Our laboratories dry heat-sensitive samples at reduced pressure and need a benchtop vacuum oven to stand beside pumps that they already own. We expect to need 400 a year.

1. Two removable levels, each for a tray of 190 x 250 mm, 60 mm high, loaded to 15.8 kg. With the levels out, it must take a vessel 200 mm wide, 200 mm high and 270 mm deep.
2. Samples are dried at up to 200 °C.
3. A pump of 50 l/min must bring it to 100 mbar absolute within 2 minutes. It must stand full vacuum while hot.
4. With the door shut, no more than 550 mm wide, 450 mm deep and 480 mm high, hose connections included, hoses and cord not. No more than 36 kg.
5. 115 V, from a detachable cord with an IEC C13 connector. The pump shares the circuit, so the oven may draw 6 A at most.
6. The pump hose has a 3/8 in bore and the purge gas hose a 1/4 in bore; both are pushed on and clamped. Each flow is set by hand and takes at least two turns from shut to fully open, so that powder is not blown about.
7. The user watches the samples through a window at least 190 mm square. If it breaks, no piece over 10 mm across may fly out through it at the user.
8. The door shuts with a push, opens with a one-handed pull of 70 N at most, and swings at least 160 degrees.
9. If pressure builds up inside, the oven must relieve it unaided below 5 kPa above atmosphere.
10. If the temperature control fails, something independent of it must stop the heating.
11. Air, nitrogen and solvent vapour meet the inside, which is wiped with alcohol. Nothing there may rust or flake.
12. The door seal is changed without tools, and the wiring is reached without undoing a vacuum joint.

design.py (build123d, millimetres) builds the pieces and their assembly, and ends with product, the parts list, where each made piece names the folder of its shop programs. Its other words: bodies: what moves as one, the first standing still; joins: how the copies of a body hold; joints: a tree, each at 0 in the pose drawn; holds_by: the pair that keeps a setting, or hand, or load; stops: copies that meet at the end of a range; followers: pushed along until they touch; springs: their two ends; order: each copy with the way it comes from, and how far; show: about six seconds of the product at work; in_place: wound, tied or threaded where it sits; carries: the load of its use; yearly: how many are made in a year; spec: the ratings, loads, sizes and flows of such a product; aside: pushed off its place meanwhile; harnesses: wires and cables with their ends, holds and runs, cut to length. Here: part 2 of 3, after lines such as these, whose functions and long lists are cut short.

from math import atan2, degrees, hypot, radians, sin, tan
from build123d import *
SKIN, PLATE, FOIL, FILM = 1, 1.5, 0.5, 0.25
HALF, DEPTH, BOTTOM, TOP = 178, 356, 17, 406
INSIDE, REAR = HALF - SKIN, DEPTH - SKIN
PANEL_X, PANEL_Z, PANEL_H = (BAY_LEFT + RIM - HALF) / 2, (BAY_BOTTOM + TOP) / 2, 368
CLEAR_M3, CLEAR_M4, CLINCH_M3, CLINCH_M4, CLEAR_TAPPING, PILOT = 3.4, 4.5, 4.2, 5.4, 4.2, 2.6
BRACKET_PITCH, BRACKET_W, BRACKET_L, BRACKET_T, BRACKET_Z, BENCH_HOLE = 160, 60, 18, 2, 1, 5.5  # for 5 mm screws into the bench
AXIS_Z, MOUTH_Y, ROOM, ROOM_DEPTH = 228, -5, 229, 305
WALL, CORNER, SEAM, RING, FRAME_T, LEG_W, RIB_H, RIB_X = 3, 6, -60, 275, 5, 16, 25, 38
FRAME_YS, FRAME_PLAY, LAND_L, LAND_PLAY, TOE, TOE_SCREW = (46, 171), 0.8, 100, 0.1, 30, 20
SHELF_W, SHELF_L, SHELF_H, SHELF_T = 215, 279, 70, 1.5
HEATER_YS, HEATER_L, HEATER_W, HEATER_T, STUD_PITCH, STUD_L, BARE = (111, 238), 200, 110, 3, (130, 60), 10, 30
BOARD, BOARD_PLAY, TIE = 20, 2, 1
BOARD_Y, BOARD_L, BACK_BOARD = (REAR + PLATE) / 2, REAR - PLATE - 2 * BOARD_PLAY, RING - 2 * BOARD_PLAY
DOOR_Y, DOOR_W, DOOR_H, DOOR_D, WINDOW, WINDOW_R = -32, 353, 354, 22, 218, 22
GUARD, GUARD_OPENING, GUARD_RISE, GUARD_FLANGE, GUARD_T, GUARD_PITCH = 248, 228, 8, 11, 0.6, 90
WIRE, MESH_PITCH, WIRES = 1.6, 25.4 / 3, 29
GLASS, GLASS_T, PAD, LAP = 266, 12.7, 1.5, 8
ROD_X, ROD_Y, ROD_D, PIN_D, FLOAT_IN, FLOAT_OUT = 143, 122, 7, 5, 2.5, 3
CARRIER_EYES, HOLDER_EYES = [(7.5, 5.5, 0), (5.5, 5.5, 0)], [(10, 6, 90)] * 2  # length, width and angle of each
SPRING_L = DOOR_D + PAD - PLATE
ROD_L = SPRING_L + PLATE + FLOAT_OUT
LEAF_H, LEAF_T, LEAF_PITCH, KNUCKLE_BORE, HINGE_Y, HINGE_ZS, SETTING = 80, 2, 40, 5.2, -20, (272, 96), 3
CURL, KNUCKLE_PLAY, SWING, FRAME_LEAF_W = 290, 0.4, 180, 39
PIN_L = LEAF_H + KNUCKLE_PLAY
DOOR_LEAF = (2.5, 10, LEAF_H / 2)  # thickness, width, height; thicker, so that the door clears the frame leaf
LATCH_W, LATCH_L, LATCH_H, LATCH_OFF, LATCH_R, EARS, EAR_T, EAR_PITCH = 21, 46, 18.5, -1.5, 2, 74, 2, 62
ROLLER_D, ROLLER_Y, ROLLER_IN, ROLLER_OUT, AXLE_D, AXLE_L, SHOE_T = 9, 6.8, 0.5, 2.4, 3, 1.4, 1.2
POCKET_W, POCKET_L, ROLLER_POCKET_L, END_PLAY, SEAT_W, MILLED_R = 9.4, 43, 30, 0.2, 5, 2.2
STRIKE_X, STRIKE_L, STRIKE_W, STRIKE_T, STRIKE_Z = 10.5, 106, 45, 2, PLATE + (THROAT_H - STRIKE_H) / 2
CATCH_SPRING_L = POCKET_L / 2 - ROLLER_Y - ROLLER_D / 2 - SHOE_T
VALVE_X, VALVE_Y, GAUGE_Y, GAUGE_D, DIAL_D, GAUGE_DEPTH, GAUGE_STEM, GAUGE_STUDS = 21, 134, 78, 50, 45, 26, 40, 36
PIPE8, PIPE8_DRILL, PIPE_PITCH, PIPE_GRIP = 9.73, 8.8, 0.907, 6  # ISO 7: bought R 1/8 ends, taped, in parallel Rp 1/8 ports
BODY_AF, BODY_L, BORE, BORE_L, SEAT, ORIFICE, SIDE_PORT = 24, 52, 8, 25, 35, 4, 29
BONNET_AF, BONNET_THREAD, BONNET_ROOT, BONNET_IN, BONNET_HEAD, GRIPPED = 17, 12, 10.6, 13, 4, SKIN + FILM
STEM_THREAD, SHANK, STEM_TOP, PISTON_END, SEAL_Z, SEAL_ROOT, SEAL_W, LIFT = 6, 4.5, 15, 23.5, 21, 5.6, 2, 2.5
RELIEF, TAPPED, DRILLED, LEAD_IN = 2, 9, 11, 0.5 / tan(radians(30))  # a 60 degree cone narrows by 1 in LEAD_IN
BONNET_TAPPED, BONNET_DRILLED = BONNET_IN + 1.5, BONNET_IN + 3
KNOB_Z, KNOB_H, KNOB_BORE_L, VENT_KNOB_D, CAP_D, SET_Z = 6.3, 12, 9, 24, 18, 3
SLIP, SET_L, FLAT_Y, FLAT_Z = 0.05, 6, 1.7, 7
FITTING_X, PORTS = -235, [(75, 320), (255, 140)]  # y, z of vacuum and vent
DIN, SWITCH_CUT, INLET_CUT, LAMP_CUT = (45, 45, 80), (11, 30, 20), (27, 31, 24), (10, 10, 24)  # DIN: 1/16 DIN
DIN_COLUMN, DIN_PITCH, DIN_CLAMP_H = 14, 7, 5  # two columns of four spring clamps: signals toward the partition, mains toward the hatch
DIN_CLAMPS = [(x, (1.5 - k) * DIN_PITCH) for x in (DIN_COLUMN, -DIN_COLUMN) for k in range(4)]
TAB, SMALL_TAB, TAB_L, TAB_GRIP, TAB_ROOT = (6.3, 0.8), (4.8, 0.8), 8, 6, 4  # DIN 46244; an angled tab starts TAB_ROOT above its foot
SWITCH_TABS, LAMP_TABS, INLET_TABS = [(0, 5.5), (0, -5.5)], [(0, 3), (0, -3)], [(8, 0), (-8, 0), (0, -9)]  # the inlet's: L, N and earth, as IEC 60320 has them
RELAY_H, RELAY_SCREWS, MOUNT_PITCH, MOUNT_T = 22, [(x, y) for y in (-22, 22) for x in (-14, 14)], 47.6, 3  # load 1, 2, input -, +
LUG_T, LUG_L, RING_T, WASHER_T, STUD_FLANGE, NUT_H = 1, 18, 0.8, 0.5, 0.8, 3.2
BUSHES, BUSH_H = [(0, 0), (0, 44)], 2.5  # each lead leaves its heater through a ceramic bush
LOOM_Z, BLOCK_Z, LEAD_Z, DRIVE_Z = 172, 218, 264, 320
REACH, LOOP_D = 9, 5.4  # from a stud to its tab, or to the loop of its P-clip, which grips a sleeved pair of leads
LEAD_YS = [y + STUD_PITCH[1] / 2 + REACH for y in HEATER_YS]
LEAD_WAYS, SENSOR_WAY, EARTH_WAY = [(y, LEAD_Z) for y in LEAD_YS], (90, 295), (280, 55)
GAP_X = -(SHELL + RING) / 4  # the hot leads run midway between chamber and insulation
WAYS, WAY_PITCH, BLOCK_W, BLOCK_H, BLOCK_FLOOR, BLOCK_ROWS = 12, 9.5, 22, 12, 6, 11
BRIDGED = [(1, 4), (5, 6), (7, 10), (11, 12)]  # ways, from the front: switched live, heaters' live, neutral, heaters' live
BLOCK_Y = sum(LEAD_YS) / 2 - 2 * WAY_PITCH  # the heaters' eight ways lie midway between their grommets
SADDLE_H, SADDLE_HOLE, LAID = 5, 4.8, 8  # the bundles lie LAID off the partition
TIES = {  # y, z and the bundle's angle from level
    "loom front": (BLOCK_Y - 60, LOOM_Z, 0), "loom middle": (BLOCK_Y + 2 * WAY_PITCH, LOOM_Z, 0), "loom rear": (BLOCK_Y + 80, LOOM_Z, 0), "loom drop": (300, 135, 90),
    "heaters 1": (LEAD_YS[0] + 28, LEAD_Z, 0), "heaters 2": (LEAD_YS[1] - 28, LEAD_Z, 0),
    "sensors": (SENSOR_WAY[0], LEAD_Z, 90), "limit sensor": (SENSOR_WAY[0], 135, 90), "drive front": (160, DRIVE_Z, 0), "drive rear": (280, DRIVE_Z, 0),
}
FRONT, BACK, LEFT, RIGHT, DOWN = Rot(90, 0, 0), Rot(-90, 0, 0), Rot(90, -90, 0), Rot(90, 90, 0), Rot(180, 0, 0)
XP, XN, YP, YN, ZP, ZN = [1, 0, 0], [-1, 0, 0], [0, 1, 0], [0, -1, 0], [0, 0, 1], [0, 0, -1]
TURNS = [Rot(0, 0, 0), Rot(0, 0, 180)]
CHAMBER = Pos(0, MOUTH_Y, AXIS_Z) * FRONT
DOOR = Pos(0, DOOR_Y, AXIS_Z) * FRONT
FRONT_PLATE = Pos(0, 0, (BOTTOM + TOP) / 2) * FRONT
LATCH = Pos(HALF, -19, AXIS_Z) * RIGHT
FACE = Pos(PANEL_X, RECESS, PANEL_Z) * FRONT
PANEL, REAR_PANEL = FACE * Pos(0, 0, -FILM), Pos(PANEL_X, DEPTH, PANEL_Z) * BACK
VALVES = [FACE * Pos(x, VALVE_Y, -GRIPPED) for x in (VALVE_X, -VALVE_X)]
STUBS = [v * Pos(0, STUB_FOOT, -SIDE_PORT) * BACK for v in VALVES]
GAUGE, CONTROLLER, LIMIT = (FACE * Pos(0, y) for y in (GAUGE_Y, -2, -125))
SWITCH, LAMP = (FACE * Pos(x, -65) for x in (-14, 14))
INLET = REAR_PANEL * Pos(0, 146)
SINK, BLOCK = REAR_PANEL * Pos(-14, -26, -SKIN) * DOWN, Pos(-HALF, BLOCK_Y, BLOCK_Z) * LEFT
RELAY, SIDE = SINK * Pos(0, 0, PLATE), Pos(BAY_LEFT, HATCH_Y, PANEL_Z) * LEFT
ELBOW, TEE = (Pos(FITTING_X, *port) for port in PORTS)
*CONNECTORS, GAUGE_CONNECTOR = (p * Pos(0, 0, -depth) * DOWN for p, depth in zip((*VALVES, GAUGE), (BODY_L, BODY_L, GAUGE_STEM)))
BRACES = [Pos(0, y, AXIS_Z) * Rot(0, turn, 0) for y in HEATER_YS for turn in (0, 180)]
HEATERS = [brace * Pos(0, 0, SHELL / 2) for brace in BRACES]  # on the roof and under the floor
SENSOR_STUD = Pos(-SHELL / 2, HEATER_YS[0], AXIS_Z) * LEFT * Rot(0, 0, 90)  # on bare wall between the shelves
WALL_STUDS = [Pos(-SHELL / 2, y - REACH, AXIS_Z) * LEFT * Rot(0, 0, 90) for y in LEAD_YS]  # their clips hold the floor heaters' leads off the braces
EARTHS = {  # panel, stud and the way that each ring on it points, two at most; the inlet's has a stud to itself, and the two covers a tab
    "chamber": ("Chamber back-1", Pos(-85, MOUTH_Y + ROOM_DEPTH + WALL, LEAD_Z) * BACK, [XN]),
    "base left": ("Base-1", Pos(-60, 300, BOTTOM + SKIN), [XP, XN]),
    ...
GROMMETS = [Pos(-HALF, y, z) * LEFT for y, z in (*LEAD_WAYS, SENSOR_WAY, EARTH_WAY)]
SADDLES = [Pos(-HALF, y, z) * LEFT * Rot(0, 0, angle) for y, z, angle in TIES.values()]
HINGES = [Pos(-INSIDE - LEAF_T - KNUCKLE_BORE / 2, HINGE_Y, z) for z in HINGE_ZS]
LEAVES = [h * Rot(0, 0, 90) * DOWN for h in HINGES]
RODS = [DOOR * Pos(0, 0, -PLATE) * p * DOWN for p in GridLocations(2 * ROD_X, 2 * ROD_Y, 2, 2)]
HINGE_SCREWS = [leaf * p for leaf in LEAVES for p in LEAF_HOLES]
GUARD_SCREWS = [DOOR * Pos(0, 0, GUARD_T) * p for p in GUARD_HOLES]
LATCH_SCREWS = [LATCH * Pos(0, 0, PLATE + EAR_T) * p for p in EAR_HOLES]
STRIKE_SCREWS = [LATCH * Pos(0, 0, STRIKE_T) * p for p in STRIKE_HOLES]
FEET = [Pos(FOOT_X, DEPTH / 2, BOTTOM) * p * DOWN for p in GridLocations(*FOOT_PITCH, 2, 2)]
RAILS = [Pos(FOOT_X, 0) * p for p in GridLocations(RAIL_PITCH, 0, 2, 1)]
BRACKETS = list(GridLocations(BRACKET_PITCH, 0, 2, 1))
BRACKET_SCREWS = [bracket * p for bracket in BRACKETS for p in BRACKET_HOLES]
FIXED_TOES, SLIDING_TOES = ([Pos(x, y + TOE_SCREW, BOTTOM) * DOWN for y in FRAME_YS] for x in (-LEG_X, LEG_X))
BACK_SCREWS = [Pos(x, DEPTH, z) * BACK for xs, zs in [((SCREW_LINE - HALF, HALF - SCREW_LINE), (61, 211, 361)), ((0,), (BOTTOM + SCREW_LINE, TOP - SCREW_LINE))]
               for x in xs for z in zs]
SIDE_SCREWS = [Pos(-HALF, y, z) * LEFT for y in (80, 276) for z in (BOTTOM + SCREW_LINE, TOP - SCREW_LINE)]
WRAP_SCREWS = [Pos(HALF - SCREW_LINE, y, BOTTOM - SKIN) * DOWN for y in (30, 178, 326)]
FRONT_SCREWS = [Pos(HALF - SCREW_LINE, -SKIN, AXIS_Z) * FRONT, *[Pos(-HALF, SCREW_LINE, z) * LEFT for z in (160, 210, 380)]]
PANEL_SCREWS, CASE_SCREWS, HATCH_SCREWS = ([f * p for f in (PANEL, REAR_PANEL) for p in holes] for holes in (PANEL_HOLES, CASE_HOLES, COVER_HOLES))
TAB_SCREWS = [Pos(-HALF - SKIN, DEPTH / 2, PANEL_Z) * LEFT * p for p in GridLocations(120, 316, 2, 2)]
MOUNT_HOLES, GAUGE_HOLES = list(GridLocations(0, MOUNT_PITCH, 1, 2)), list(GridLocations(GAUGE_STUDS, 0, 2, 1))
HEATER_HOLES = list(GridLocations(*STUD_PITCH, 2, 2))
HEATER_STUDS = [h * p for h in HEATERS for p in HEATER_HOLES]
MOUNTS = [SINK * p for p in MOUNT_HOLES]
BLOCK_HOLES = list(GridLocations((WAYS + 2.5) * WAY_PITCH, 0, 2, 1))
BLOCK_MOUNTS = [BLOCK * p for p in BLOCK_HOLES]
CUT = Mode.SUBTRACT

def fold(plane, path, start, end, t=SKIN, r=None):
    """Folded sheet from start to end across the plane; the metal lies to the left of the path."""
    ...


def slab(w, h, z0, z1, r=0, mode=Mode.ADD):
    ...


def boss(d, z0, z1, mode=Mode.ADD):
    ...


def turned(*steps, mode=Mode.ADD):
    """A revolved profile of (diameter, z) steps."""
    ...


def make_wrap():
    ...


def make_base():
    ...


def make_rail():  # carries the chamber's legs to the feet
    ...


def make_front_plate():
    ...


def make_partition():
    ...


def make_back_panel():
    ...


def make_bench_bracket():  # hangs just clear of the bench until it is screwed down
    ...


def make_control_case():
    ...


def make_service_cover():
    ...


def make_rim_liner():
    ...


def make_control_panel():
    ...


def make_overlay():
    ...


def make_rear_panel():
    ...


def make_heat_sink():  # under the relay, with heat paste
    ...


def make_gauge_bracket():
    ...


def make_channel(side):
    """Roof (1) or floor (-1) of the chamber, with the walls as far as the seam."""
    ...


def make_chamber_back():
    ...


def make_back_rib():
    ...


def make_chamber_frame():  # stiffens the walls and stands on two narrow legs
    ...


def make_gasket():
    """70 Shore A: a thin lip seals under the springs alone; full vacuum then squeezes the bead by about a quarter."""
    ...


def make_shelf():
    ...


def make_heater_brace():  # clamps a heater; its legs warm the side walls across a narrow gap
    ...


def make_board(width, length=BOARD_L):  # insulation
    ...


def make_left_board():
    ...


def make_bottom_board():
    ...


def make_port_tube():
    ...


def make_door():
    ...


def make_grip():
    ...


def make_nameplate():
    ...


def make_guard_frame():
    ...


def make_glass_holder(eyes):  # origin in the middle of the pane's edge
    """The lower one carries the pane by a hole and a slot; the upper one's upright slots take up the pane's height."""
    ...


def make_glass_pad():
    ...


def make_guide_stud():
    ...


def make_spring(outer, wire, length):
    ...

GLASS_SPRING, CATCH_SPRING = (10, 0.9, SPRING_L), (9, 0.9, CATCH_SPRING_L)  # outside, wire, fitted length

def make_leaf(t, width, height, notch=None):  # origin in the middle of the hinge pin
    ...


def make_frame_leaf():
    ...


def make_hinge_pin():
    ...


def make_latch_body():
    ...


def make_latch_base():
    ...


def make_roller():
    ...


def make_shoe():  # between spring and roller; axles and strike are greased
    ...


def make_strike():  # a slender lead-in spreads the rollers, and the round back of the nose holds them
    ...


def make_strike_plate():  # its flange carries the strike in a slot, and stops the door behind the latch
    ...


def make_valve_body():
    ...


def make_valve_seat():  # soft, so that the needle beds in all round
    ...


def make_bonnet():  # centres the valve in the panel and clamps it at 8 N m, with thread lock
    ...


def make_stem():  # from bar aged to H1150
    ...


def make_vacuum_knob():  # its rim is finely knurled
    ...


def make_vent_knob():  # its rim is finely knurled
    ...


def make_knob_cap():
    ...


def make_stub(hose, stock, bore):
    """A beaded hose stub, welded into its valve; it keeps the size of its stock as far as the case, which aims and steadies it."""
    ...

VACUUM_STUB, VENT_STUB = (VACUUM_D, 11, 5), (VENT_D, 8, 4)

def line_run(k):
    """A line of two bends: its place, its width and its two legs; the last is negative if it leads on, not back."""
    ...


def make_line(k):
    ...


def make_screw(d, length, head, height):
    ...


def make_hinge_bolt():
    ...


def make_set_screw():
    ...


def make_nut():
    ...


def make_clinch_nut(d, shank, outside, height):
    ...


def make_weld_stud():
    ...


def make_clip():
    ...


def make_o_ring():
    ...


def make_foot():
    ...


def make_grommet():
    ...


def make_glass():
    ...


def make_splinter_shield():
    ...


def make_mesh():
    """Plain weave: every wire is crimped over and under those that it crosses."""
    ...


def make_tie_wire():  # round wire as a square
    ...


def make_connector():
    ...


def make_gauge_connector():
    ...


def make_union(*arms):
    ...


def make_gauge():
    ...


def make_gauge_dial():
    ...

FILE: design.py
def make_gauge_hand():
    with BuildPart() as hand:
        with BuildSketch(Plane.XY.offset(3)):
            Polygon((-6, -1.5), (18, -0.3), (18, 0.3), (-6, 1.5), align=None, rotation=-45)
            Circle(2.5)
        extrude(amount=0.6)
        boss(1.9, 0, 3)
    return hand.part


def make_gauge_lens():
    with BuildPart() as lens:
        boss(DIAL_D, 4.5, 6.5)
    return lens.part


def terminals(tabs, depth, size=TAB):
    with Locations(*tabs):
        slab(*size, -depth - TAB_L, -depth)


def terminal_screw(d, z):
    """A unit's own screw, done up on one ring."""
    boss(d, z, z + RING_T)
    boss(2 * d, z + RING_T, z + RING_T + 2)


def snap_body(cut, panel=GRIPPED):
    """What a snap-in unit has behind its bezel: body and two barbs."""
    w, h, depth = cut
    slab(w - 0.2, h - 0.2, -depth, 0)
    slab(w / 3, h + 1, -panel - 3, -panel)


def din_body():
    snap_body(DIN)
    with GridLocations(2 * DIN_COLUMN, 0, 2, 1):
        slab(12, 5 * DIN_PITCH, -DIN[2] - DIN_CLAMP_H, -DIN[2])
    with Locations(*DIN_CLAMPS):
        boss(2.5, -DIN[2] - DIN_CLAMP_H, -DIN[2], CUT)


def make_controller():
    with BuildPart() as unit:
        slab(48, 48, 0, 2, 1.5)
        with Locations((0, 9)):
            slab(40, 22, 1.5, 2, mode=CUT)
        with Locations((0, -15)), GridLocations(11, 0, 4, 1):
            slab(8, 9, 2, 2.8, 1.5)
        din_body()
    return unit.part


def make_limit_control():
    with BuildPart() as unit:
        slab(48, 48, 0, 10, 1.5)
        with Locations((0, 9)):
            slab(48, 16, 10, 16)
        with Locations((0, -6)):
            slab(48, 5, 10, 17)
        with Locations((0, -2.5)), GridLocations(14, 0, 3, 1):
            slab(6, 2, 10, 15)
        din_body()
    return unit.part


def make_switch():
    with BuildPart() as switch:
        slab(14, 32, 0, 2, 1)
        snap_body(SWITCH_CUT)
        terminals(SWITCH_TABS, SWITCH_CUT[2])
        slab(9, 22, -5, 2, mode=CUT)
    return switch.part


def make_rocker():
    with BuildPart() as rocker:
        with BuildSketch(Plane.YZ):
            Polygon((-10, -2), (10, -2), (10, 5.5), (0, 3), (-10, 2.5), align=None)
        extrude(amount=4.45, both=True)
    return rocker.part


def make_lamp():
    d, _, depth = LAMP_CUT
    with BuildPart() as lamp:
        turned((6, 4), (d, 2), (d + 2, 1.5), (d + 2, 0), (d - 0.2, 0), (d - 0.2, -GRIPPED), (d + 0.8, -GRIPPED), (d - 0.2, -5), (d - 0.2, -depth))
        terminals(LAMP_TABS, depth, SMALL_TAB)
    return lamp.part


def make_inlet():  # IEC 60320 C14
    with BuildPart() as inlet:
        slab(31, 35, 0, 2, 2)
        snap_body(INLET_CUT, SKIN)
        terminals(INLET_TABS, INLET_CUT[2])
        with Locations((0, -5)):
            slab(24, 16, -15, 2, 3, CUT)
            with Locations((-7, 2), (7, 2), (0, -2)):
                slab(2, 4, -15, -2)
        with Locations((0, 10)):
            slab(24, 8, 2, 3, 1)
    return inlet.part


def make_relay():
    with BuildPart() as relay:
        slab(45, 58, 0, RELAY_H, 2)
        with Locations(*MOUNT_HOLES):
            slab(16, 16, MOUNT_T, RELAY_H, mode=CUT)
            Hole(CLEAR_M4 / 2)
        for d, screws in ((4, RELAY_SCREWS[:2]), (3, RELAY_SCREWS[2:])):
            with Locations(*screws):
                terminal_screw(d, RELAY_H)
    return relay.part


def way_x(k):
    """Where way k lies along the terminal block."""
    return ((WAYS + 1) / 2 - k) * WAY_PITCH


def make_terminal_block():  # each way joins its two screws, and jumpers join the bridged ways
    with BuildPart() as block:
        slab((WAYS + 4) * WAY_PITCH, BLOCK_W, 0, MOUNT_T, 2)
        slab(WAYS * WAY_PITCH, BLOCK_W, 0, BLOCK_FLOOR)
        with GridLocations(WAY_PITCH, 0, WAYS + 1, 1):
            slab(1.2, BLOCK_W, 0, BLOCK_H)
        with GridLocations(WAY_PITCH, BLOCK_ROWS, WAYS, 2):
            terminal_screw(3, BLOCK_FLOOR)
        for first, last in BRIDGED:
            with Locations((way_x((first + last) / 2), 0)):
                slab((last - first + 0.5) * WAY_PITCH, 2, BLOCK_FLOOR, BLOCK_H + 1)
        with Locations(*BLOCK_HOLES):
            Hole(CLEAR_M4 / 2)
    return block.part


def make_heater():
    with BuildPart() as heater:
        slab(HEATER_L, HEATER_W, 0, HEATER_T, 2)
        with Locations(*HEATER_HOLES):
            Hole(5)
        with Locations(*BUSHES):
            boss(9, HEATER_T, HEATER_T + BUSH_H)
    return heater.part


def make_lug():
    with BuildPart() as lug:
        with Locations((0, -3)):
            slab(9, 15, 0, LUG_T, 4)
        with Locations((0, 5 - LUG_L)):
            slab(4, 10, 0, 4)
        Hole(CLEAR_M4 / 2)
    return lug.part


def make_earth_tab():
    width, t = TAB
    with BuildPart() as tab:
        boss(9, 0, t)
        fold(Plane.YZ, [(-REACH, TAB_ROOT + TAB_L), (-REACH, 0), (0, 0)], -width / 2, width / 2, t)
        Hole(CLEAR_M4 / 2)
    return tab.part


def make_lead_clip():
    with BuildPart() as clip:
        with BuildSketch(Plane.YZ):
            with Locations((REACH, 0)):
                Rectangle(REACH + 5, LUG_T, align=(Align.MAX, Align.MIN))
            with Locations((REACH, FOIL + LOOP_D / 2)):
                Circle(LOOP_D / 2 + FOIL)
                Circle(LOOP_D / 2, mode=CUT)
        extrude(amount=5, both=True)
        Hole(CLEAR_M4 / 2)
    return clip.part


def make_tie_mount():  # the bundle lies along x on the bridge, and the tie passes under it
    with BuildPart() as mount:
        slab(12, 10, 0, SADDLE_H, 2)
        slab(5, 10, 1.5, SADDLE_H - 1.5, mode=CUT)
        turned((SADDLE_HOLE - 0.4, 0), (SADDLE_HOLE - 0.4, -SKIN), (SADDLE_HOLE + 1, -SKIN), (2, -4.5))  # the coned barb snaps in behind the sheet
    return mount.part


def make_washer(d):  # toothed or conical, as pressed flat
    with BuildPart() as washer:
        boss(d, 0, WASHER_T)
        Hole(2.15)
    return washer.part


def under(places, depth):
    """Where the clinch nuts of these screws sit."""
    return [p * Pos(0, 0, -depth) * DOWN for p in places]


def over(places, height):
    return [p * Pos(0, 0, height) for p in places]


PANE = DOOR * Pos(0, 0, GLASS_T / 2 - DOOR_D)
HOLDERS = [PANE * turn * Pos(0, GLASS / 2) for turn in TURNS]
CATCH_SPRINGS = [LATCH * turn * Pos(0, POCKET_L / 2 - CATCH_SPRING_L, PLATE + POCKET_W / 2) * BACK for turn in TURNS]
SCREWS_M4 = STRIKE_SCREWS + FIXED_TOES + over(SLIDING_TOES, WASHER_T) + over(BLOCK_MOUNTS, MOUNT_T) + under(MOUNTS, SKIN) + BRACKET_SCREWS
TAPPING_SCREWS = BACK_SCREWS + SIDE_SCREWS + PANEL_SCREWS + CASE_SCREWS + WRAP_SCREWS + FRONT_SCREWS + TAB_SCREWS + HATCH_SCREWS
CLINCHED_M4 = under(HINGE_SCREWS, LEAF_T + PLATE) + under(STRIKE_SCREWS, STRIKE_T + SKIN) + under(FEET, 2 * SKIN) + under(BLOCK_MOUNTS, SKIN) + under(BRACKET_SCREWS, BRACKET_T + 2 * SKIN)
CLINCHED_M3 = under(GUARD_SCREWS, GUARD_T + PLATE) + under(LATCH_SCREWS, EAR_T + 3 * PLATE)
BRACED = over(HEATER_STUDS, HEATER_T + PLATE)
CLAMP_NUTS = over(BRACED, WASHER_T)  # run down until the disc springs lie flat, at 350 N each
SENSORS = [SENSOR_STUD * Pos(0, 0, STUD_FLANGE), CLAMP_NUTS[0] * Rot(0, 0, -90)]  # the controller's on the chamber wall, the limit's on a roof heater
CLIPPED = (1, 7, 9, 15)  # each heater's left rear stud
SPACER_NUTS = over(WALL_STUDS, STUD_FLANGE)
LEAD_CLIPS = [CLAMP_NUTS[k] for k in CLIPPED] + over(SPACER_NUTS, NUT_H)
for k in (0, *CLIPPED):
    CLAMP_NUTS[k] = CLAMP_NUTS[k] * Pos(0, 0, LUG_T)
EARTH_TABS = over([stud for _, stud, rings in EARTHS.values() if not rings], STUD_FLANGE)
WASHERS = over(SENSORS[:1], LUG_T) + [stud * Pos(0, 0, STUD_FLANGE + max(len(rings), 1) * RING_T) for _, stud, rings in EARTHS.values()]
NUTS = (CLAMP_NUTS + over(WASHERS, WASHER_T) + over([RELAY * p for p in MOUNT_HOLES], MOUNT_T)
        + under([GAUGE * p for p in GAUGE_HOLES], GAUGE_DEPTH + PLATE) + SPACER_NUTS + over(SPACER_NUTS, NUT_H + LUG_T))


def at(places, piece):
    return [place * piece for place in places]


if __name__ == "__main__":
    assembly = Compound(children=[
        Pos() * make_base(),  # Base-1
        *at(RAILS, make_rail()),  # Rail
        Pos() * make_wrap(),  # Wrap-1
        FRONT_PLATE * make_front_plate(),  # Front plate-1
        Pos() * make_partition(),  # Partition-1
        Pos() * make_back_panel(),  # Back panel-1
        *at(BRACKETS, make_bench_bracket()),  # Bench bracket
        *at(FEET, make_foot()),  # Foot
        *at(GROMMETS, make_grommet()),  # Grommet
        CHAMBER * make_channel(1),  # Chamber roof-1
        CHAMBER * make_channel(-1),  # Chamber floor-1
        CHAMBER * Pos(0, 0, -ROOM_DEPTH) * make_chamber_back(),  # Chamber back-1
        *at([Pos(x, MOUTH_Y + ROOM_DEPTH + WALL + RIB_H / 2, AXIS_Z) for x in (-RIB_X, RIB_X)], make_back_rib()),  # Back rib
        *at([Pos(0, y, AXIS_Z) * FRONT for y in FRAME_YS], make_chamber_frame()),  # Chamber frame
        *at([Pos(-ROOM / 2, y, z) * LEFT for y, z in PORTS], make_port_tube()),  # Port tube
        CHAMBER * make_gasket(),  # Gasket-1
        *at([Pos(0, 152, AXIS_Z - ROOM / 2 + k * SHELF_H) for k in (0, 1)], make_shelf()),  # Shelf
        *at(HEATERS, make_heater()),  # Heater
        *at(BRACES, make_heater_brace()),  # Heater brace
        *at(HEATER_STUDS + [SENSOR_STUD] + WALL_STUDS, make_weld_stud()),  # Weld stud
        *at(BRACED + SLIDING_TOES, make_washer(12)),  # Disc spring
        *at(SENSORS, make_lug()),  # Thermocouple
        *at(LEAD_CLIPS, make_lead_clip()),  # Lead clip
        Pos(-RING / 2, BOARD_Y, AXIS_Z) * LEFT * make_left_board(),  # Left insulation-1
        Pos(RING / 2, BOARD_Y, AXIS_Z) * RIGHT * make_board(RING),  # Right insulation-1
        Pos(0, BOARD_Y, AXIS_Z + RING / 2) * Rot(0, 0, 90) * make_board(RING + 2 * BOARD),  # Top insulation-1
        Pos(0, BOARD_Y, AXIS_Z - RING / 2 - BOARD) * Rot(0, 0, 90) * make_bottom_board(),  # Bottom insulation-1
        Pos(0, REAR, AXIS_Z) * FRONT * make_board(BACK_BOARD, BACK_BOARD),  # Back insulation-1
        *at([Pos(0, y, AXIS_Z) * FRONT for y in (100, 290)], make_tie_wire()),  # Tie wire
        DOOR * make_door(),  # Door-1
        DOOR * make_grip(),  # Grip-1
        DOOR * Pos(102, 161) * make_nameplate(),  # Nameplate-1
        DOOR * make_guard_frame(),  # Guard frame-1
        DOOR * Pos(0, 0, GUARD_RISE - GUARD_T - WIRE) * make_mesh(),  # Mesh-1
        DOOR * make_splinter_shield(),  # Splinter shield-1
        PANE * make_glass(),  # Glass-1
        HOLDERS[0] * make_glass_holder(HOLDER_EYES),  # Glass holder-1
        HOLDERS[1] * make_glass_holder(CARRIER_EYES),  # Glass carrier-1
        *at(HOLDERS, make_glass_pad()),  # Glass pad
        *at(RODS, make_guide_stud()),  # Guide stud
        *at(RODS, make_spring(*GLASS_SPRING)),  # Glass spring
        *at(LEAVES, make_frame_leaf()),  # Frame leaf
        *at(LEAVES, make_leaf(*DOOR_LEAF)),  # Door leaf
        *at(HINGES, make_hinge_pin()),  # Hinge pin
        *at(over(RODS, ROD_L) + under(HINGES + [h * DOWN for h in HINGES], PIN_L / 2), make_clip()),  # Clip
        LATCH * make_latch_base(),  # Latch base-1
        LATCH * Pos(0, 0, PLATE) * make_latch_body(),  # Latch body-1
        *at([LATCH * turn * Pos(0, ROLLER_Y, PLATE) for turn in TURNS], make_roller()),  # Roller
        *at(under(CATCH_SPRINGS, 0), make_shoe()),  # Shoe
        *at(CATCH_SPRINGS, make_spring(*CATCH_SPRING)),  # Catch spring
        LATCH * make_strike_plate(),  # Strike plate-1
        LATCH * Pos(0, 0, STRIKE_Z) * make_strike(),  # Strike-1
        Pos() * make_control_case(),  # Control case-1
        SIDE * make_service_cover(),  # Service cover-1
        Pos(PANEL_X, 0, PANEL_Z) * make_rim_liner(),  # Rim liner-1
        PANEL * make_control_panel(),  # Control panel-1
        FACE * make_overlay(),  # Overlay-1
        REAR_PANEL * make_rear_panel(),  # Rear panel-1
        *at(VALVES, make_valve_body()),  # Valve body
        *at(under(VALVES, SEAT), make_valve_seat()),  # Valve seat
        *at(VALVES, make_bonnet()),  # Bonnet
        *at(VALVES, make_stem()),  # Stem
        *at(over(VALVES, -SEAL_Z), make_o_ring()),  # O-ring
        VALVES[0] * Pos(0, 0, KNOB_Z) * make_vacuum_knob(),  # Vacuum knob-1
        VALVES[1] * Pos(0, 0, KNOB_Z) * make_vent_knob(),  # Vent knob-1
        VALVES[1] * Pos(0, 0, KNOB_Z) * make_knob_cap(),  # Knob cap-1
        *at([v * Pos(0, FLAT_Y + SET_L, KNOB_Z + SET_Z) * BACK for v in VALVES], make_set_screw()),  # Set screw
        STUBS[0] * make_stub(*VACUUM_STUB),  # Vacuum stub-1
        STUBS[1] * make_stub(*VENT_STUB),  # Vent stub-1
        *at(CONNECTORS, make_connector()),  # Connector
        GAUGE_CONNECTOR * make_gauge_connector(),  # Gauge connector-1
        TEE * make_union(BACK, RIGHT, FRONT),  # Tee-1
        ELBOW * make_union(BACK, RIGHT),  # Elbow-1
        line_run(0)[0] * make_line(0),  # Vacuum line-1
        line_run(1)[0] * make_line(1),  # Vent line-1
        line_run(2)[0] * make_line(2),  # Gauge line-1
        GAUGE * make_gauge(),  # Gauge-1
        GAUGE * make_gauge_dial(),  # Gauge dial-1
        GAUGE * make_gauge_hand(),  # Gauge hand-1
        GAUGE * make_gauge_lens(),  # Gauge lens-1
        GAUGE * make_gauge_bracket(),  # Gauge bracket-1
        CONTROLLER * make_controller(),  # Controller-1
        LIMIT * make_limit_control(),  # Limit control-1
        SWITCH * make_switch(),  # Switch-1
        SWITCH * make_rocker(),  # Rocker-1
        LAMP * make_lamp(),  # Lamp-1
        INLET * make_inlet(),  # Inlet-1
        SINK * make_heat_sink(),  # Heat sink-1
        RELAY * make_relay(),  # Relay-1
        BLOCK * make_terminal_block(),  # Terminal block-1
        *at(SADDLES, make_tie_mount()),  # Tie mount
        *at([stud for _, stud, _ in EARTHS.values()], make_weld_stud()),  # Earth stud
        *at(EARTH_TABS, make_earth_tab()),  # Earth tab
        *at(WASHERS + HINGE_SCREWS, make_washer(8)),  # Lock washer
        *at(NUTS, make_nut()),  # Nut
        *at(SCREWS_M4, make_screw(4, 10, 8, 3.1)),  # Screw
        *at(over(HINGE_SCREWS, WASHER_T), make_hinge_bolt()),  # Hinge bolt
        *at(GUARD_SCREWS, make_screw(3, 4, 5.6, 2.4)),  # Guard screw
        *at(LATCH_SCREWS, make_screw(3, 8, 5.6, 2.4)),  # Latch screw
        *at(TAPPING_SCREWS, make_screw(3.5, 6.5, 6.6, 2.9)),  # Cover screw
        *at(CLINCHED_M4, make_clinch_nut(4, CLINCH_M4, 7.9, 2)),  # Clinch nut M4
        *at(CLINCHED_M3, make_clinch_nut(3, CLINCH_M3, 6.3, 1.5)),  # Clinch nut M3
    ])


def n(name, first, last):
    return [f"{name}-{k}" for k in range(first, last + 1)]


def made(material, finish, *names):
    return {name: {"folder": name.lower().replace(" ", "_"), "material": material, "finish": finish} for name in names}


def bought(what, material, finish, grams, *threads):
    return {"bought": what, "material": material, "finish": finish, "grams": grams, "threads": list(threads)}


def thread(male, d, pitch, z0, z1, place=Pos()):
    return {"male": male, "d": d, "pitch": pitch, "from": spot(place, 0, 0, z0), "to": spot(place, 0, 0, z1)}


def spot(place, x=0, y=0, z=0):
    return list((place * Pos(x, y, z)).position)


def joined(how, host, *copies):
    return [[copy, host, how] for copy in copies]


def put(way, travel, *copies):
    return {"put": list(copies), "from": way, "travel": travel}


def on_stud(name):
    """An earth stud, its washer and its nut."""
    k = list(EARTHS).index(name) + 1
    return f"Earth stud-{k}", f"Lock washer-{1 + k}", f"Nut-{17 + k}"


def stud_on(name, way):
    return put(way, 60, on_stud(name)[0])


def nut_on(name, way):
    """The steps that clamp the rings on an earth stud."""
    return [put(way, 30, copy) for copy in on_stud(name)[1:]]


def clamps(name):
    """The steps that put one such piece at each heater stud."""
    return [put(way, 100, *n(name, k, k + 3), *n(name, k + 8, k + 11)) for way, k in ((ZP, 1), (ZN, 5))]


# Circuit: fused inlet (L), switch (ON), limit contact (SAFE), relay (HEAT), four heaters and the lamp in parallel, neutral (N)
# One wire a terminal, numbered at both ends; receptacles are fully insulated, ties of ETFE, and the rings on hot wire bare nickel
COLOURS = {"L": "black", "ON": "black", "SAFE": "brown", "HEAT": "red", "N": "white"}
BAY_WIRE, HOT_WIRE = "600 V 105 C", "nickel-clad mica-glass 450 C"
SENSORS_ON, WALL_ON, BAY_ON = "Nut-17", "Cover screw-9", "Cover screw-16"  # wired on the bare chamber, on the open partition, and through the hatch


def end(copy, by, out, place, pins, z, after=BAY_ON, **words):
    """The terminals of a unit that one branch ends on; pins: the name of each, and its x and y on the unit."""
    pins = {str(name): spot(place, *pin, z) for name, pin in pins}
    return {"on": copy, "by": by, "at": [sum(c) / len(pins) for c in zip(*pins.values())], "out": out, "pins": pins, "after": after, **words}


def block_end(first, side, **words):
    """Four ways of the terminal block, at their upper (1) or lower (-1) screws."""
    pins = [(k, (way_x(k), side * BLOCK_ROWS / 2)) for k in range(first, first + 4)]
    return end("Terminal block-1", "ring M3", [0, 0, side], BLOCK, pins, BLOCK_FLOOR, WALL_ON, row=XN, **words)


def din_end(copy, by, place, *clamps):
    """A control's spring clamps: 1 and 2 sensor, 3 and 4 relay drive, 5 and 6 contact, 7 and 8 supply."""
    return end(copy, by, YP, place, [(k, DIN_CLAMPS[k - 1]) for k in clamps], -DIN[2] - DIN_CLAMP_H)


def ring(name, way, **words):
    """The ring terminal that leaves an earth stud this way."""
    _, stud, rings = EARTHS[name]
    return {"on": on_stud(name)[0], "by": "ring M4", "at": spot(stud, z=STUD_FLANGE + rings.index(way) * RING_T), "out": way, "row": list(stud.z_axis.direction), **words}


def cover_tab(k, out):
    """A locking receptacle, pushed on while its cover is held off."""
    return {"on": f"Earth tab-{k}", "by": "spade 6.3", "at": spot(EARTH_TABS[k - 1], 0, TAB[1] / 2 - REACH, TAB_ROOT + TAB_GRIP), "out": out, "row": ZP}


def tie(name):
    k = list(TIES).index(name)
    return {"tie": f"Tie mount-{k + 1}", "at": spot(SADDLES[k], z=LAID), "along": list(SADDLES[k].x_axis.direction), "after": WALL_ON}


def lead_clip(k):
    return {"by": f"Lead clip-{k + 1}", "at": spot(LEAD_CLIPS[k], 0, REACH, FOIL + LOOP_D / 2), "along": list(LEAD_CLIPS[k].x_axis.direction), "after": f"Lead clip-{k + 1}"}


def covered(cover, *runs):
    return [{"via": via, "cover": cover} for via in runs]


def round_corner(y, level):
    """From the roof (1) or the floor (-1) of the chamber to its left wall."""
    return [[x, y, AXIS_Z + level * z] for x, z in ((-112, 130), (GAP_X, 114))]


def heater_leads(k, name, *ways):
    """The own leads of a roof and a floor heater, to their ways for live and neutral; glass sleeving, bound with glass tape; the rings are crimped on after threading."""
    y = LEAD_YS[k]
    ends, wires = {"block": block_end(5 + 4 * k, 1, fitted_in_place=True)}, []
    holds = {"roof": lead_clip(2 * k), "floor": lead_clip(2 * k + 1), "wall": lead_clip(4 + k),
             "fork": {"at": [-RING / 2 - 2, y, LEAD_Z], "along": XN}, "tie": tie(f"heaters {k + 1}")}
    runs = covered("white sleeve", ["roof", 155, *round_corner(y, 1), [GAP_X, y, LEAD_Z + 16], "fork", 70, [-HALF, y, LEAD_Z], "tie"],
                   ["floor", 186, *round_corner(y, -1), "wall", 42, "fork"]) + [["tie", 40, "block"]]
    for m, side, pins in zip((2 * k, 2 * k + 1), ("roof", "floor"), ways):
        for net, bush, length, pin in zip(("HEAT", "N"), BUSHES, (86, 74), pins):
            ends[f"{side} {net}"] = {"on": f"Heater-{m + 1}", "by": "lead", "at": spot(HEATERS[m], *bush, HEATER_T + BUSH_H), "out": list(HEATERS[m].z_axis.direction)}
            runs.append([f"{side} {net}", length, side])
            wires.append([net, f"{side} {net}.1", f"block.{pin}", f"AWG18 {COLOURS[net]} {HOT_WIRE}", 1.2])
    return {"name": name, "after": "Heater-2", "ends": ends, "holds": holds, "runs": runs, "wires": wires}


def bond(name, after, start, finish, length, *via, kind=BAY_WIRE, **words):
    return {"name": f"{name} earth", "after": after, "ends": {"a": start, "b": finish}, "runs": [{"via": ["a", length, *via, "b"], **words}],
            "wires": [["PE", "a.1", "b.1", f"AWG16 green-yellow {kind}"]]}

loom = {
    "name": "Mains loom", "after": WALL_ON,
    "ends": {"inlet": end("Inlet-1", "spade 6.3", YN, INLET, zip("LN", INLET_TABS), -INLET_CUT[2] - TAB_GRIP, row=XP),
             "switch": end("Switch-1", "spade 6.3", YP, SWITCH, enumerate(SWITCH_TABS, 1), -SWITCH_CUT[2] - TAB_GRIP, row=XP),
             "lamp": end("Lamp-1", "spade 4.8", YP, LAMP, enumerate(LAMP_TABS, 1), -LAMP_CUT[2] - TAB_GRIP, row=XP),
             "controller": din_end("Controller-1", "ferrule", CONTROLLER, 7, 8), "limit": din_end("Limit control-1", "ferrule", LIMIT, 5, 6, 7, 8),
             "relay": end("Relay-1", "ring M4", ZN, RELAY, enumerate(RELAY_SCREWS[:2], 1), RELAY_H, row=YN),
             **{f"block {fork}": block_end(first, -1) for fork, first in zip("abc", (1, 5, 9))}},
    "holds": {**{fork: {"at": [-HALF - LAID, BLOCK_Y + 4 * WAY_PITCH * k, LOOM_Z], "along": YP} for k, fork in enumerate("abc", -1)},
              **{name: tie(f"loom {name}") for name in ("front", "middle", "rear", "drop")}, "panel": {"at": [-220, 94, 154], "along": YP}},
    "runs": [["drop", 54, "rear", 42, "c", 19, "middle", 19, "b", 38, "a", 22, "front"], *[[fork, 31, f"block {fork}"] for fork in "abc"],
             *covered("ties", ["drop", 95, [-205, 297, 95], "inlet"], ["rear", 120, [-205, 328, 172], "relay"], ["front", 65, "panel"], ["front", 85, "controller"], ["front", 120, "limit"]),
             ["panel", 43, "switch"], ["panel", 36, "lamp"]],
    "wires": [[net, a, b, f"AWG{16 if amps > 1 else 18} {COLOURS[net]} {BAY_WIRE}", amps] for net, a, b, amps in [
        ("L", "inlet.L", "switch.2", 4.9), ("ON", "switch.1", "block a.1", 4.9), ("ON", "block a.2", "limit.5", 4.9),
        ("ON", "block a.3", "limit.7", 0.03), ("ON", "block a.4", "controller.7", 0.03), ("SAFE", "limit.6", "relay.1", 4.9),
        ("HEAT", "relay.2", "block c.12", 4.9), ("HEAT", "block c.11", "block b.6", 2.4), ("HEAT", "block b.5", "lamp.1", 0.002),
        ("N", "inlet.N", "block c.10", 4.9), ("N", "block c.9", "limit.8", 0.03), ("N", "block b.8", "controller.8", 0.03), ("N", "block b.7", "lamp.2", 0.002)]],
}
sensor_leads = {
    "name": "Thermocouples", "after": SENSORS_ON,
    "ends": {"wall": {"on": "Thermocouple-1", "by": "lead", "at": spot(SENSORS[0], 0, -LUG_L, 2), "out": YN},
             "roof": {"on": "Thermocouple-2", "by": "lead", "at": spot(SENSORS[1], 0, -LUG_L, 2), "out": XN},
             "controller": din_end("Controller-1", "spring", CONTROLLER, 1, 2), "limit": din_end("Limit control-1", "spring", LIMIT, 1, 2)},
    "holds": {"fork": {"at": [-RING / 2, *SENSOR_WAY], "along": XN}, "upper": tie("sensors"), "lower": tie("limit sensor")},
    "runs": covered("twisted", ["wall", 84, [GAP_X, 80, 245], "fork", 73, [-HALF, *SENSOR_WAY], "upper", 80, [-192, 120, 235], "controller"],
                    ["roof", 108, *round_corner(SENSOR_WAY[0], 1), "fork"], ["upper", 129, "lower", 76, [-192, 120, 110], "limit"]),
    "wires": [[f"TC{k} {leg}", f"{sensor}.{pin}", f"{unit}.{pin}", f"AWG24 {colour} type K glass braid"]
              for k, sensor, unit in ((1, "wall", "controller"), (2, "roof", "limit")) for pin, leg, colour in ((1, "KP", "yellow"), (2, "KN", "red"))],
}
relay_drive = {
    "name": "Relay drive", "after": WALL_ON,
    "ends": {"controller": din_end("Controller-1", "ferrule", CONTROLLER, 3, 4), "relay": end("Relay-1", "ring M3", ZP, RELAY, zip((4, 3), RELAY_SCREWS[2:]), RELAY_H, row=YN)},
    "holds": {"front": tie("drive front"), "rear": tie("drive rear")},
    "runs": covered("twisted", ["controller", 150, [-209, 135, 235], [-198, 133, 300], "front", 120, "rear", 115, [-200, 325, 320], "relay"]),
    "wires": [["SSR+", "controller.3", "relay.3", f"AWG22 violet {BAY_WIRE}", 0.015], ["SSR-", "controller.4", "relay.4", f"AWG22 blue {BAY_WIRE}", 0.015]],
}
harnesses = [
    loom, heater_leads(0, "Front heaters", (5, 7), (6, 8)), heater_leads(1, "Rear heaters", (12, 10), (11, 9)), sensor_leads, relay_drive,
    bond("Inlet", "Nut-31", end("Inlet-1", "spade 6.3", YN, INLET, [(1, INLET_TABS[2])], -INLET_CUT[2] - TAB_GRIP, "Nut-31", row=XP), ring("inlet", ZP), 95),
    bond("Partition", "Nut-31", ring("rear", ZN), ring("feed", YP, after=BAY_ON), 90, [-200, 325, 98]),
    bond("Chamber", SENSORS_ON, ring("chamber", XN), ring("grommet", ZP, after=WALL_ON), 146,
         [GAP_X, 312, LEAD_Z], [GAP_X, 283, LEAD_Z], [-160, 281, 260], [-190, 279, 260], [-184, 295, 240], kind=HOT_WIRE, dressed=True),
    bond("Base", "Earth stud-3", ring("base left", XN), ring("feed", ZN, after=BAY_ON), 168, [-88, 298, 24], [-110, *EARTH_WAY], [-192, *EARTH_WAY], dressed=True),
    bond("Wrap", "Earth stud-3", ring("base right", XP), ring("wrap", YN, after="Cover screw-26"), 135, [98, 285, 50], [155, 272, 55]),
    bond("Back", "Earth stud-3", ring("base left", XP), cover_tab(1, YN), 200, [-15, 275, 25], [30, 265, 35]),
    bond("Case", BAY_ON, ring("bay", YP), ring("case", YP), 105),
    bond("Panel", "Earth stud-9", ring("panel", XP), ring("bay", YN, after=BAY_ON), 167, [-193, 25, 54], [-196, 80, 54], [-186, 140, 88], dressed=True),
    bond("Cover", BAY_ON, ring("case", XN), cover_tab(2, XP), 200, [-255, 175, 60], [-215, 170, 90], [-215, 215, 108]),
]

TAUPE, CREAM, STAINLESS = "#b8a6aa paint", "#f3e4dc paint", "stainless steel 304"
GAUGE_NAME, SWITCH_NAME = "vacuum gauge 50 mm, 0 to 30 inHg, R 1/8 back", "snap-in rocker switch 125 V 16 A"
OPEN = 360 * LIFT
PUSHED_IN = n("Grommet", 1, len(GROMMETS)) + n("Tie mount", 1, len(TIES))

pieces = {
    **made("steel DC01", TAUPE, "Base", "Rail", "Wrap", "Front plate", "Partition", "Back panel", "Bench bracket", "Control case", "Service cover", "Rim liner", "Rear panel"),
    **made("steel DC01", CREAM, "Door", "Grip", "Door leaf", "Control panel"),
    **made(STAINLESS, "stainless steel", "Chamber roof", "Chamber floor", "Chamber back", "Chamber frame", "Back rib", "Port tube", "Glass holder", "Glass carrier",
           "Guide stud", "Glass spring", "Frame leaf", "Latch base", "Strike plate", "Strike", "Valve body", "Vacuum stub", "Vent stub",
           "Vacuum line", "Vent line", "Gauge line", "Gauge bracket"),
    **made(STAINLESS, "polished stainless steel", "Guard frame"),
    **made("stainless steel 17-4PH", "stainless steel", "Stem"),
    **made("phosphor bronze", "bronze", "Roller", "Hinge pin"),
    **made("brass C360", "brass", "Bonnet"),
    **made("PCTFE", "white plastic", "Valve seat"),
    **made("acetal (POM)", "black plastic", "Shoe"),
    **made("brass C360", "chrome", "Latch body"),
    **made("spring steel", "blackened steel", "Catch spring"),
    **made("aluminium 5052-H32", "aluminium", "Shelf", "Heater brace", "Heat sink", "Knob cap"),
    **made("aluminium 5052-H32", "#8c8a8c paint", "Nameplate"),
    **made("aluminium 6061-T6", "black anodised", "Vacuum knob", "Vent knob"),
    **made("silicone", "#a5402e rubber", "Gasket", "Glass pad"),
    **made("ceramic fibre board", "white felt", "Left insulation", "Right insulation", "Top insulation", "Bottom insulation", "Back insulation"),
    **made("PET", "#8f908c plastic", "Overlay"),
    "Glass": bought("tempered glass 266 x 266 x 12.7", "glass", "clear", 2240),
    "Mesh": bought("woven wire cloth, 3 mesh, 1.6 wire, 239 x 239", STAINLESS, "stainless steel", 220),
    "Splinter shield": bought("clear polycarbonate sheet 242 x 242 x 3", "PC V0", "clear", 211),
    "Tie wire": bought("stainless lacing wire 1 mm", STAINLESS, "stainless steel", 9),
    "Foot": bought("rubber foot 25 x 17 with M4 stud", "rubber", "black rubber", 12, thread(True, 4, 0.7, 0, -8)),
    "Grommet": bought("push-in silicone grommet for a hole of 16", "silicone", "black rubber", 2),
    "Heater": bought("mica plate heater 115 V 140 W, 200 x 110 x 3, four holes of 10, two AWG18 mica-glass leads", STAINLESS, "stainless steel", 220),
    "Thermocouple": bought("type K thermocouple with ring lug, ungrounded, twisted AWG24 leads in glass braid", STAINLESS, "stainless steel", 2),
    "Controller": bought("1/16 DIN temperature controller (digital thermostat) 115 V 3 W", "PC V0", "black plastic", 150),
    "Limit control": bought("1/16 DIN over-temperature cut-out 115 V 3 W, 8 A contact, manual reset", "PC V0", "black plastic", 160),
    "Switch": bought(SWITCH_NAME, "PA6 V0", "black plastic", 7),
    "Rocker": bought(SWITCH_NAME, "PA6 V0", "black plastic", 1),
    "Lamp": bought("snap-in neon pilot lamp 115 V 0.2 W", "PC V0", "green plastic", 4),
    "Inlet": bought("snap-in IEC C14 mains inlet with fuse T6.3 A", "PA6 V0", "black plastic", 20),
    "Relay": bought("solid-state relay 240 V 10 A, input 3 to 32 V", "PBT-GF30 V0", "black plastic", 90),
    "Terminal block": bought("12-way barrier terminal block 300 V 15 A, pitch 9.5, M3 screws, with jumpers", "bakelite", "black plastic", 60),
    "Lock washer": bought("toothed lock washer DIN 6798 A M4", STAINLESS, "stainless steel", 0.14),
    "Disc spring": bought("disc spring washer 12 x 4.2 x 0.5, 0.85 high when free", "stainless spring steel 301", "stainless steel", 0.4),
    "Earth tab": bought("angled 6.3 x 0.8 tab for an M4 stud, tinned", "brass C260", "tin", 1),
    "Lead clip": bought("stainless P-clip 7/32 in for M4, rolled edges", STAINLESS, "stainless steel", 2),
    "Tie mount": bought("push-in cable tie mount for a hole of 4.8, heat-stabilised for 125 C", "PA6 V0", "white plastic", 1),
    **{name: bought("large-flange weld stud M4x10", STAINLESS, "stainless steel", 1.5, thread(True, 4, 0.7, STUD_FLANGE, STUD_L)) for name in ("Weld stud", "Earth stud")},
    "Gauge": bought(GAUGE_NAME, STAINLESS, "chrome", 90, thread(True, PIPE8, PIPE_PITCH, TAPPED - GAUGE_STEM, -GAUGE_STEM),
                    *[thread(True, 4, 0.7, -GAUGE_DEPTH, -GAUGE_DEPTH - 7, p) for p in GAUGE_HOLES]),
    "Gauge dial": bought(GAUGE_NAME, "aluminium", "white paint", 4),
    "Gauge hand": bought(GAUGE_NAME, "aluminium", "black paint", 0.2),
    "Gauge lens": bought(GAUGE_NAME, "glass", "clear", 9),
    "Connector": bought("compression connector 1/4 tube x R 1/8", "stainless steel 316", "stainless steel", 30, thread(True, PIPE8, PIPE_PITCH, 3, -PIPE_GRIP)),
    "Gauge connector": bought("compression connector 1/4 tube x Rp 1/8", "stainless steel 316", "stainless steel", 35,
                              thread(False, PIPE8, PIPE_PITCH, -PIPE_GRIP, TAPPED - PIPE_GRIP)),
    "Tee": bought("compression union tee 1/4 tube", "stainless steel 316", "stainless steel", 75),
    "Elbow": bought("compression union elbow 1/4 tube", "stainless steel 316", "stainless steel", 55),
    "O-ring": {"bought": "ORING 5.5x1.5", "material": "rubber FKM"},
    "Clip": {"bought": "DIN6799 4"},
    "Nut": {"bought": "ISO4032 M4", "finish": "stainless steel"},  # with nickel anti-seize on the chamber
    "Screw": {"bought": "ISO7045 M4x10", "finish": "stainless steel"},  # with thread lock at the strike and the legs
    "Hinge bolt": {"bought": "ISO4017 M4x6", "finish": "stainless steel"},
    "Guard screw": {"bought": "ISO7045 M3x4", "finish": "stainless steel"},
    "Latch screw": {"bought": "ISO7045 M3x8", "finish": "stainless steel"},  # with thread lock
    "Set screw": {"bought": "ISO4026 M3x6"},  # with thread lock
    "Cover screw": {"bought": "TAPPING 3.5x6.5"},
    "Clinch nut M4": {"bought": "CLINCH M4"},
    "Clinch nut M3": {"bought": "CLINCH M3"},
}
for name, threads in {
    "Valve body": [thread(False, BONNET_THREAD, 1, 0, -BONNET_TAPPED), thread(False, PIPE8, PIPE_PITCH, -BODY_L, TAPPED - BODY_L)],
    "Bonnet": [thread(True, BONNET_THREAD, 1, -RELIEF, -BONNET_IN), thread(False, STEM_THREAD, 1, SKIN + BONNET_HEAD, -BONNET_IN)],
    "Stem": [thread(True, STEM_THREAD, 1, KNOB_Z, RELIEF - BONNET_IN - LIFT)],
}.items():
    pieces[name]["threads"] = threads

product = {
    "name": "Benchtop vacuum oven",
    "yearly": 400,
    "pieces": pieces,
    "bodies": {
        "cabinet": ["Base-1"],
        "door": ["Door-1", "Grip-1", "Nameplate-1", "Guard frame-1", "Mesh-1", "Splinter shield-1", "Latch base-1", "Latch body-1", *n("Guide stud", 1, 4), *n("Clip", 1, 4),
                 *n("Glass spring", 1, 4), *n("Catch spring", 1, 2), *n("Door leaf", 1, 2),
                 *n("Guard screw", 1, 12), *n("Latch screw", 1, 2), *n("Clinch nut M3", 1, 14)],
        "pane": ["Glass-1", "Glass holder-1", "Glass carrier-1", *n("Glass pad", 1, 2)],
        "roller 1": ["Roller-1", "Shoe-1"],
        "roller 2": ["Roller-2", "Shoe-2"],
        "vacuum stem": ["Stem-1", "O-ring-1", "Vacuum knob-1", "Set screw-1"],
        "vent stem": ["Stem-2", "O-ring-2", "Vent knob-1", "Knob cap-1", "Set screw-2"],
        "rocker": ["Rocker-1"],
        "hand": ["Gauge hand-1"],
    },
    "joins": [
        *joined("weld", "Base-1", "Front plate-1", *n("Rail", 1, 2)),  # spot welds
        *joined("weld", "Door-1", "Grip-1", *n("Guide stud", 1, 4)), *joined("weld", "Guard frame-1", "Mesh-1"),  # spot welds; the studs through a template
        *joined("weld", "Chamber roof-1", "Chamber floor-1", "Chamber back-1", *n("Chamber frame", 1, 2), "Port tube-1"),  # TIG inside, frames stitched all round
        *joined("weld", "Chamber floor-1", "Chamber back-1", *n("Chamber frame", 1, 2), "Port tube-2"),  # the rim is dressed flush and rounded for the gasket
        *[[f"Weld stud-{k + 1}", ("Chamber roof-1", "Chamber floor-1")[k // 4 % 2], "weld"] for k in range(19)],
        *[[f"Earth stud-{k}", panel, "weld"] for k, (panel, *_) in enumerate(EARTHS.values(), 1)],
        *joined("weld", "Valve body-1", "Vacuum stub-1"), *joined("weld", "Valve body-2", "Vent stub-1"),  # TIG all round, leak-tested
        *joined("press", "Valve body-1", "Valve seat-1"), *joined("press", "Valve body-2", "Valve seat-2"),
        *joined("weld", "Chamber back-1", *n("Back rib", 1, 2)), *joined("weld", "Door-1", *n("Door leaf", 1, 2)),  # TIG stitches
        *joined("weld", "Control case-1", "Rim liner-1"), *joined("weld", "Strike plate-1", "Strike-1"),  # TIG stitches
        *joined("press", "Front plate-1", *n("Clinch nut M4", 1, 4)), *joined("press", "Door-1", *n("Clinch nut M3", 1, 14)),
        *joined("press", "Wrap-1", *n("Clinch nut M4", 5, 8)),
        *joined("press", "Rail-1", *n("Clinch nut M4", 9, 10)), *joined("press", "Rail-2", *n("Clinch nut M4", 11, 12)),
        *joined("press", "Base-1", *n("Clinch nut M4", 15, 18)),
        *joined("press", "Gasket-1", "Chamber roof-1", "Chamber floor-1"),  # its groove grips the rim, and it pulls off by hand
        *joined("glue", "Glass pad-1", "Glass-1", "Glass holder-1"), *joined("glue", "Glass pad-2", "Glass-1", "Glass carrier-1"),  # RTV silicone, cured in a jig
        *joined("rests", "Chamber floor-1", "Shelf-1"), *joined("rests", "Shelf-1", "Shelf-2"),  # both lift out through the open door
        *joined("tie", "Top insulation-1", *n("Tie wire", 1, 2)), *joined("tie", "Bottom insulation-1", *n("Tie wire", 1, 2)),
        *joined("rests", "Bottom insulation-1", "Right insulation-1"), *joined("glue", "Back panel-1", "Back insulation-1"),
        *joined("glue", "Door-1", "Splinter shield-1"),  # silicone along its upper edge only
        *joined("glue", "Door-1", "Nameplate-1"), *joined("glue", "Control panel-1", "Overlay-1"), *joined("glue", "Vent knob-1", "Knob cap-1"),
        *joined("snap", "Control panel-1", "Controller-1", "Limit control-1"),  # held from behind by their own ratchet collars
        *joined("snap", "Control panel-1", "Switch-1", "Lamp-1"), *joined("snap", "Rear panel-1", "Inlet-1"),
        *joined("snap", "Partition-1", *PUSHED_IN), *joined("press", "Partition-1", *n("Clinch nut M4", 13, 14)),
        # the nut of each fitting swages a ferrule on its tube, and can be undone
        *joined("crimp", "Elbow-1", "Port tube-1", "Vacuum line-1"), *joined("crimp", "Tee-1", "Port tube-2", "Vent line-1", "Gauge line-1"),
        *joined("crimp", "Connector-1", "Vacuum line-1"), *joined("crimp", "Connector-2", "Vent line-1"), *joined("crimp", "Gauge connector-1", "Gauge line-1"),
    ],
    "joints": [
        # the latch holds the door only when shut; open, it swings freely
        {"name": "door", "type": "hinge", "on": "cabinet", "moves": "door", "at": spot(HINGES[0]), "axis": ZN, "range": [0, SWING], "holds_by": ["Roller-1", "Strike-1"]},
        # vacuum draws the glass in by 1.2; pressure inside lifts it off the gasket
        {"name": "float", "type": "slide", "on": "door", "moves": "pane", "at": spot(RODS[0], z=SPRING_L), "axis": YP, "range": [-FLOAT_IN, FLOAT_OUT]},
        *[{"name": f"roller {k}", "type": "slide", "on": "door", "moves": f"roller {k}", "at": spot(CATCH_SPRINGS[k - 1], z=-ROLLER_D / 2 - SHOE_T), "axis": way,
           "range": [-ROLLER_IN, ROLLER_OUT]} for k, way in ((1, ZP), (2, ZN))],
        *[{"name": f"{name} valve", "type": "screw", "on": "cabinet", "moves": f"{name} stem", "at": spot(VALVES[k - 1]), "axis": YN, "pitch": 1,
           "range": [0, OPEN], "holds_by": [f"O-ring-{k}", f"Valve body-{k}"]} for k, name in ((1, "vacuum"), (2, "vent"))],
        {"name": "power", "type": "hinge", "on": "cabinet", "moves": "rocker", "at": spot(SWITCH), "axis": XN, "range": [0, 17], "holds_by": ["Rocker-1", "Switch-1"]},
        {"name": "gauge", "type": "hinge", "on": "cabinet", "moves": "hand", "at": spot(GAUGE), "axis": YN, "range": [0, 270], "holds_by": "load"},
    ],
    "stops": [
        {"joint": "door", "at": SWING, "between": ["Guard frame-1", "Control case-1"]},
        {"joint": "float", "at": FLOAT_OUT, "between": ["Glass carrier-1", "Clip-1"]},
        {"joint": "float", "at": -FLOAT_IN, "between": ["Glass carrier-1", "Guide stud-1"]},
        *[{"joint": f"roller {k}", "at": end, "between": [f"Roller-{k}", "Latch body-1"]} for k in (1, 2) for end in (-ROLLER_IN, ROLLER_OUT)],
        *[{"joint": f"{name} valve", "at": end, "between": [f"Stem-{k}", f"{stop}-{k}"]}
          for k, name in ((1, "vacuum"), (2, "vent")) for end, stop in ((0, "Valve seat"), (OPEN, "Bonnet"))],
    ],
    "followers": [{"joint": "float", "between": ["Glass-1", "Gasket-1"], "toward": 1},
                  *[{"joint": f"roller {k}", "between": [f"Roller-{k}", "Strike-1"], "toward": -1} for k in (1, 2)]],
    "springs": [*[{"copy": f"Glass spring-{k}", "from": ["door", spot(p)], "to": ["pane", spot(p, z=SPRING_L)]} for k, p in enumerate(RODS, 1)],
                *[{"copy": f"Catch spring-{k}", "from": [f"roller {k}", spot(p)], "to": ["door", spot(p, z=CATCH_SPRING_L)]} for k, p in enumerate(CATCH_SPRINGS, 1)]],
    "harnesses": harnesses,  # the detachable mains cord is left out
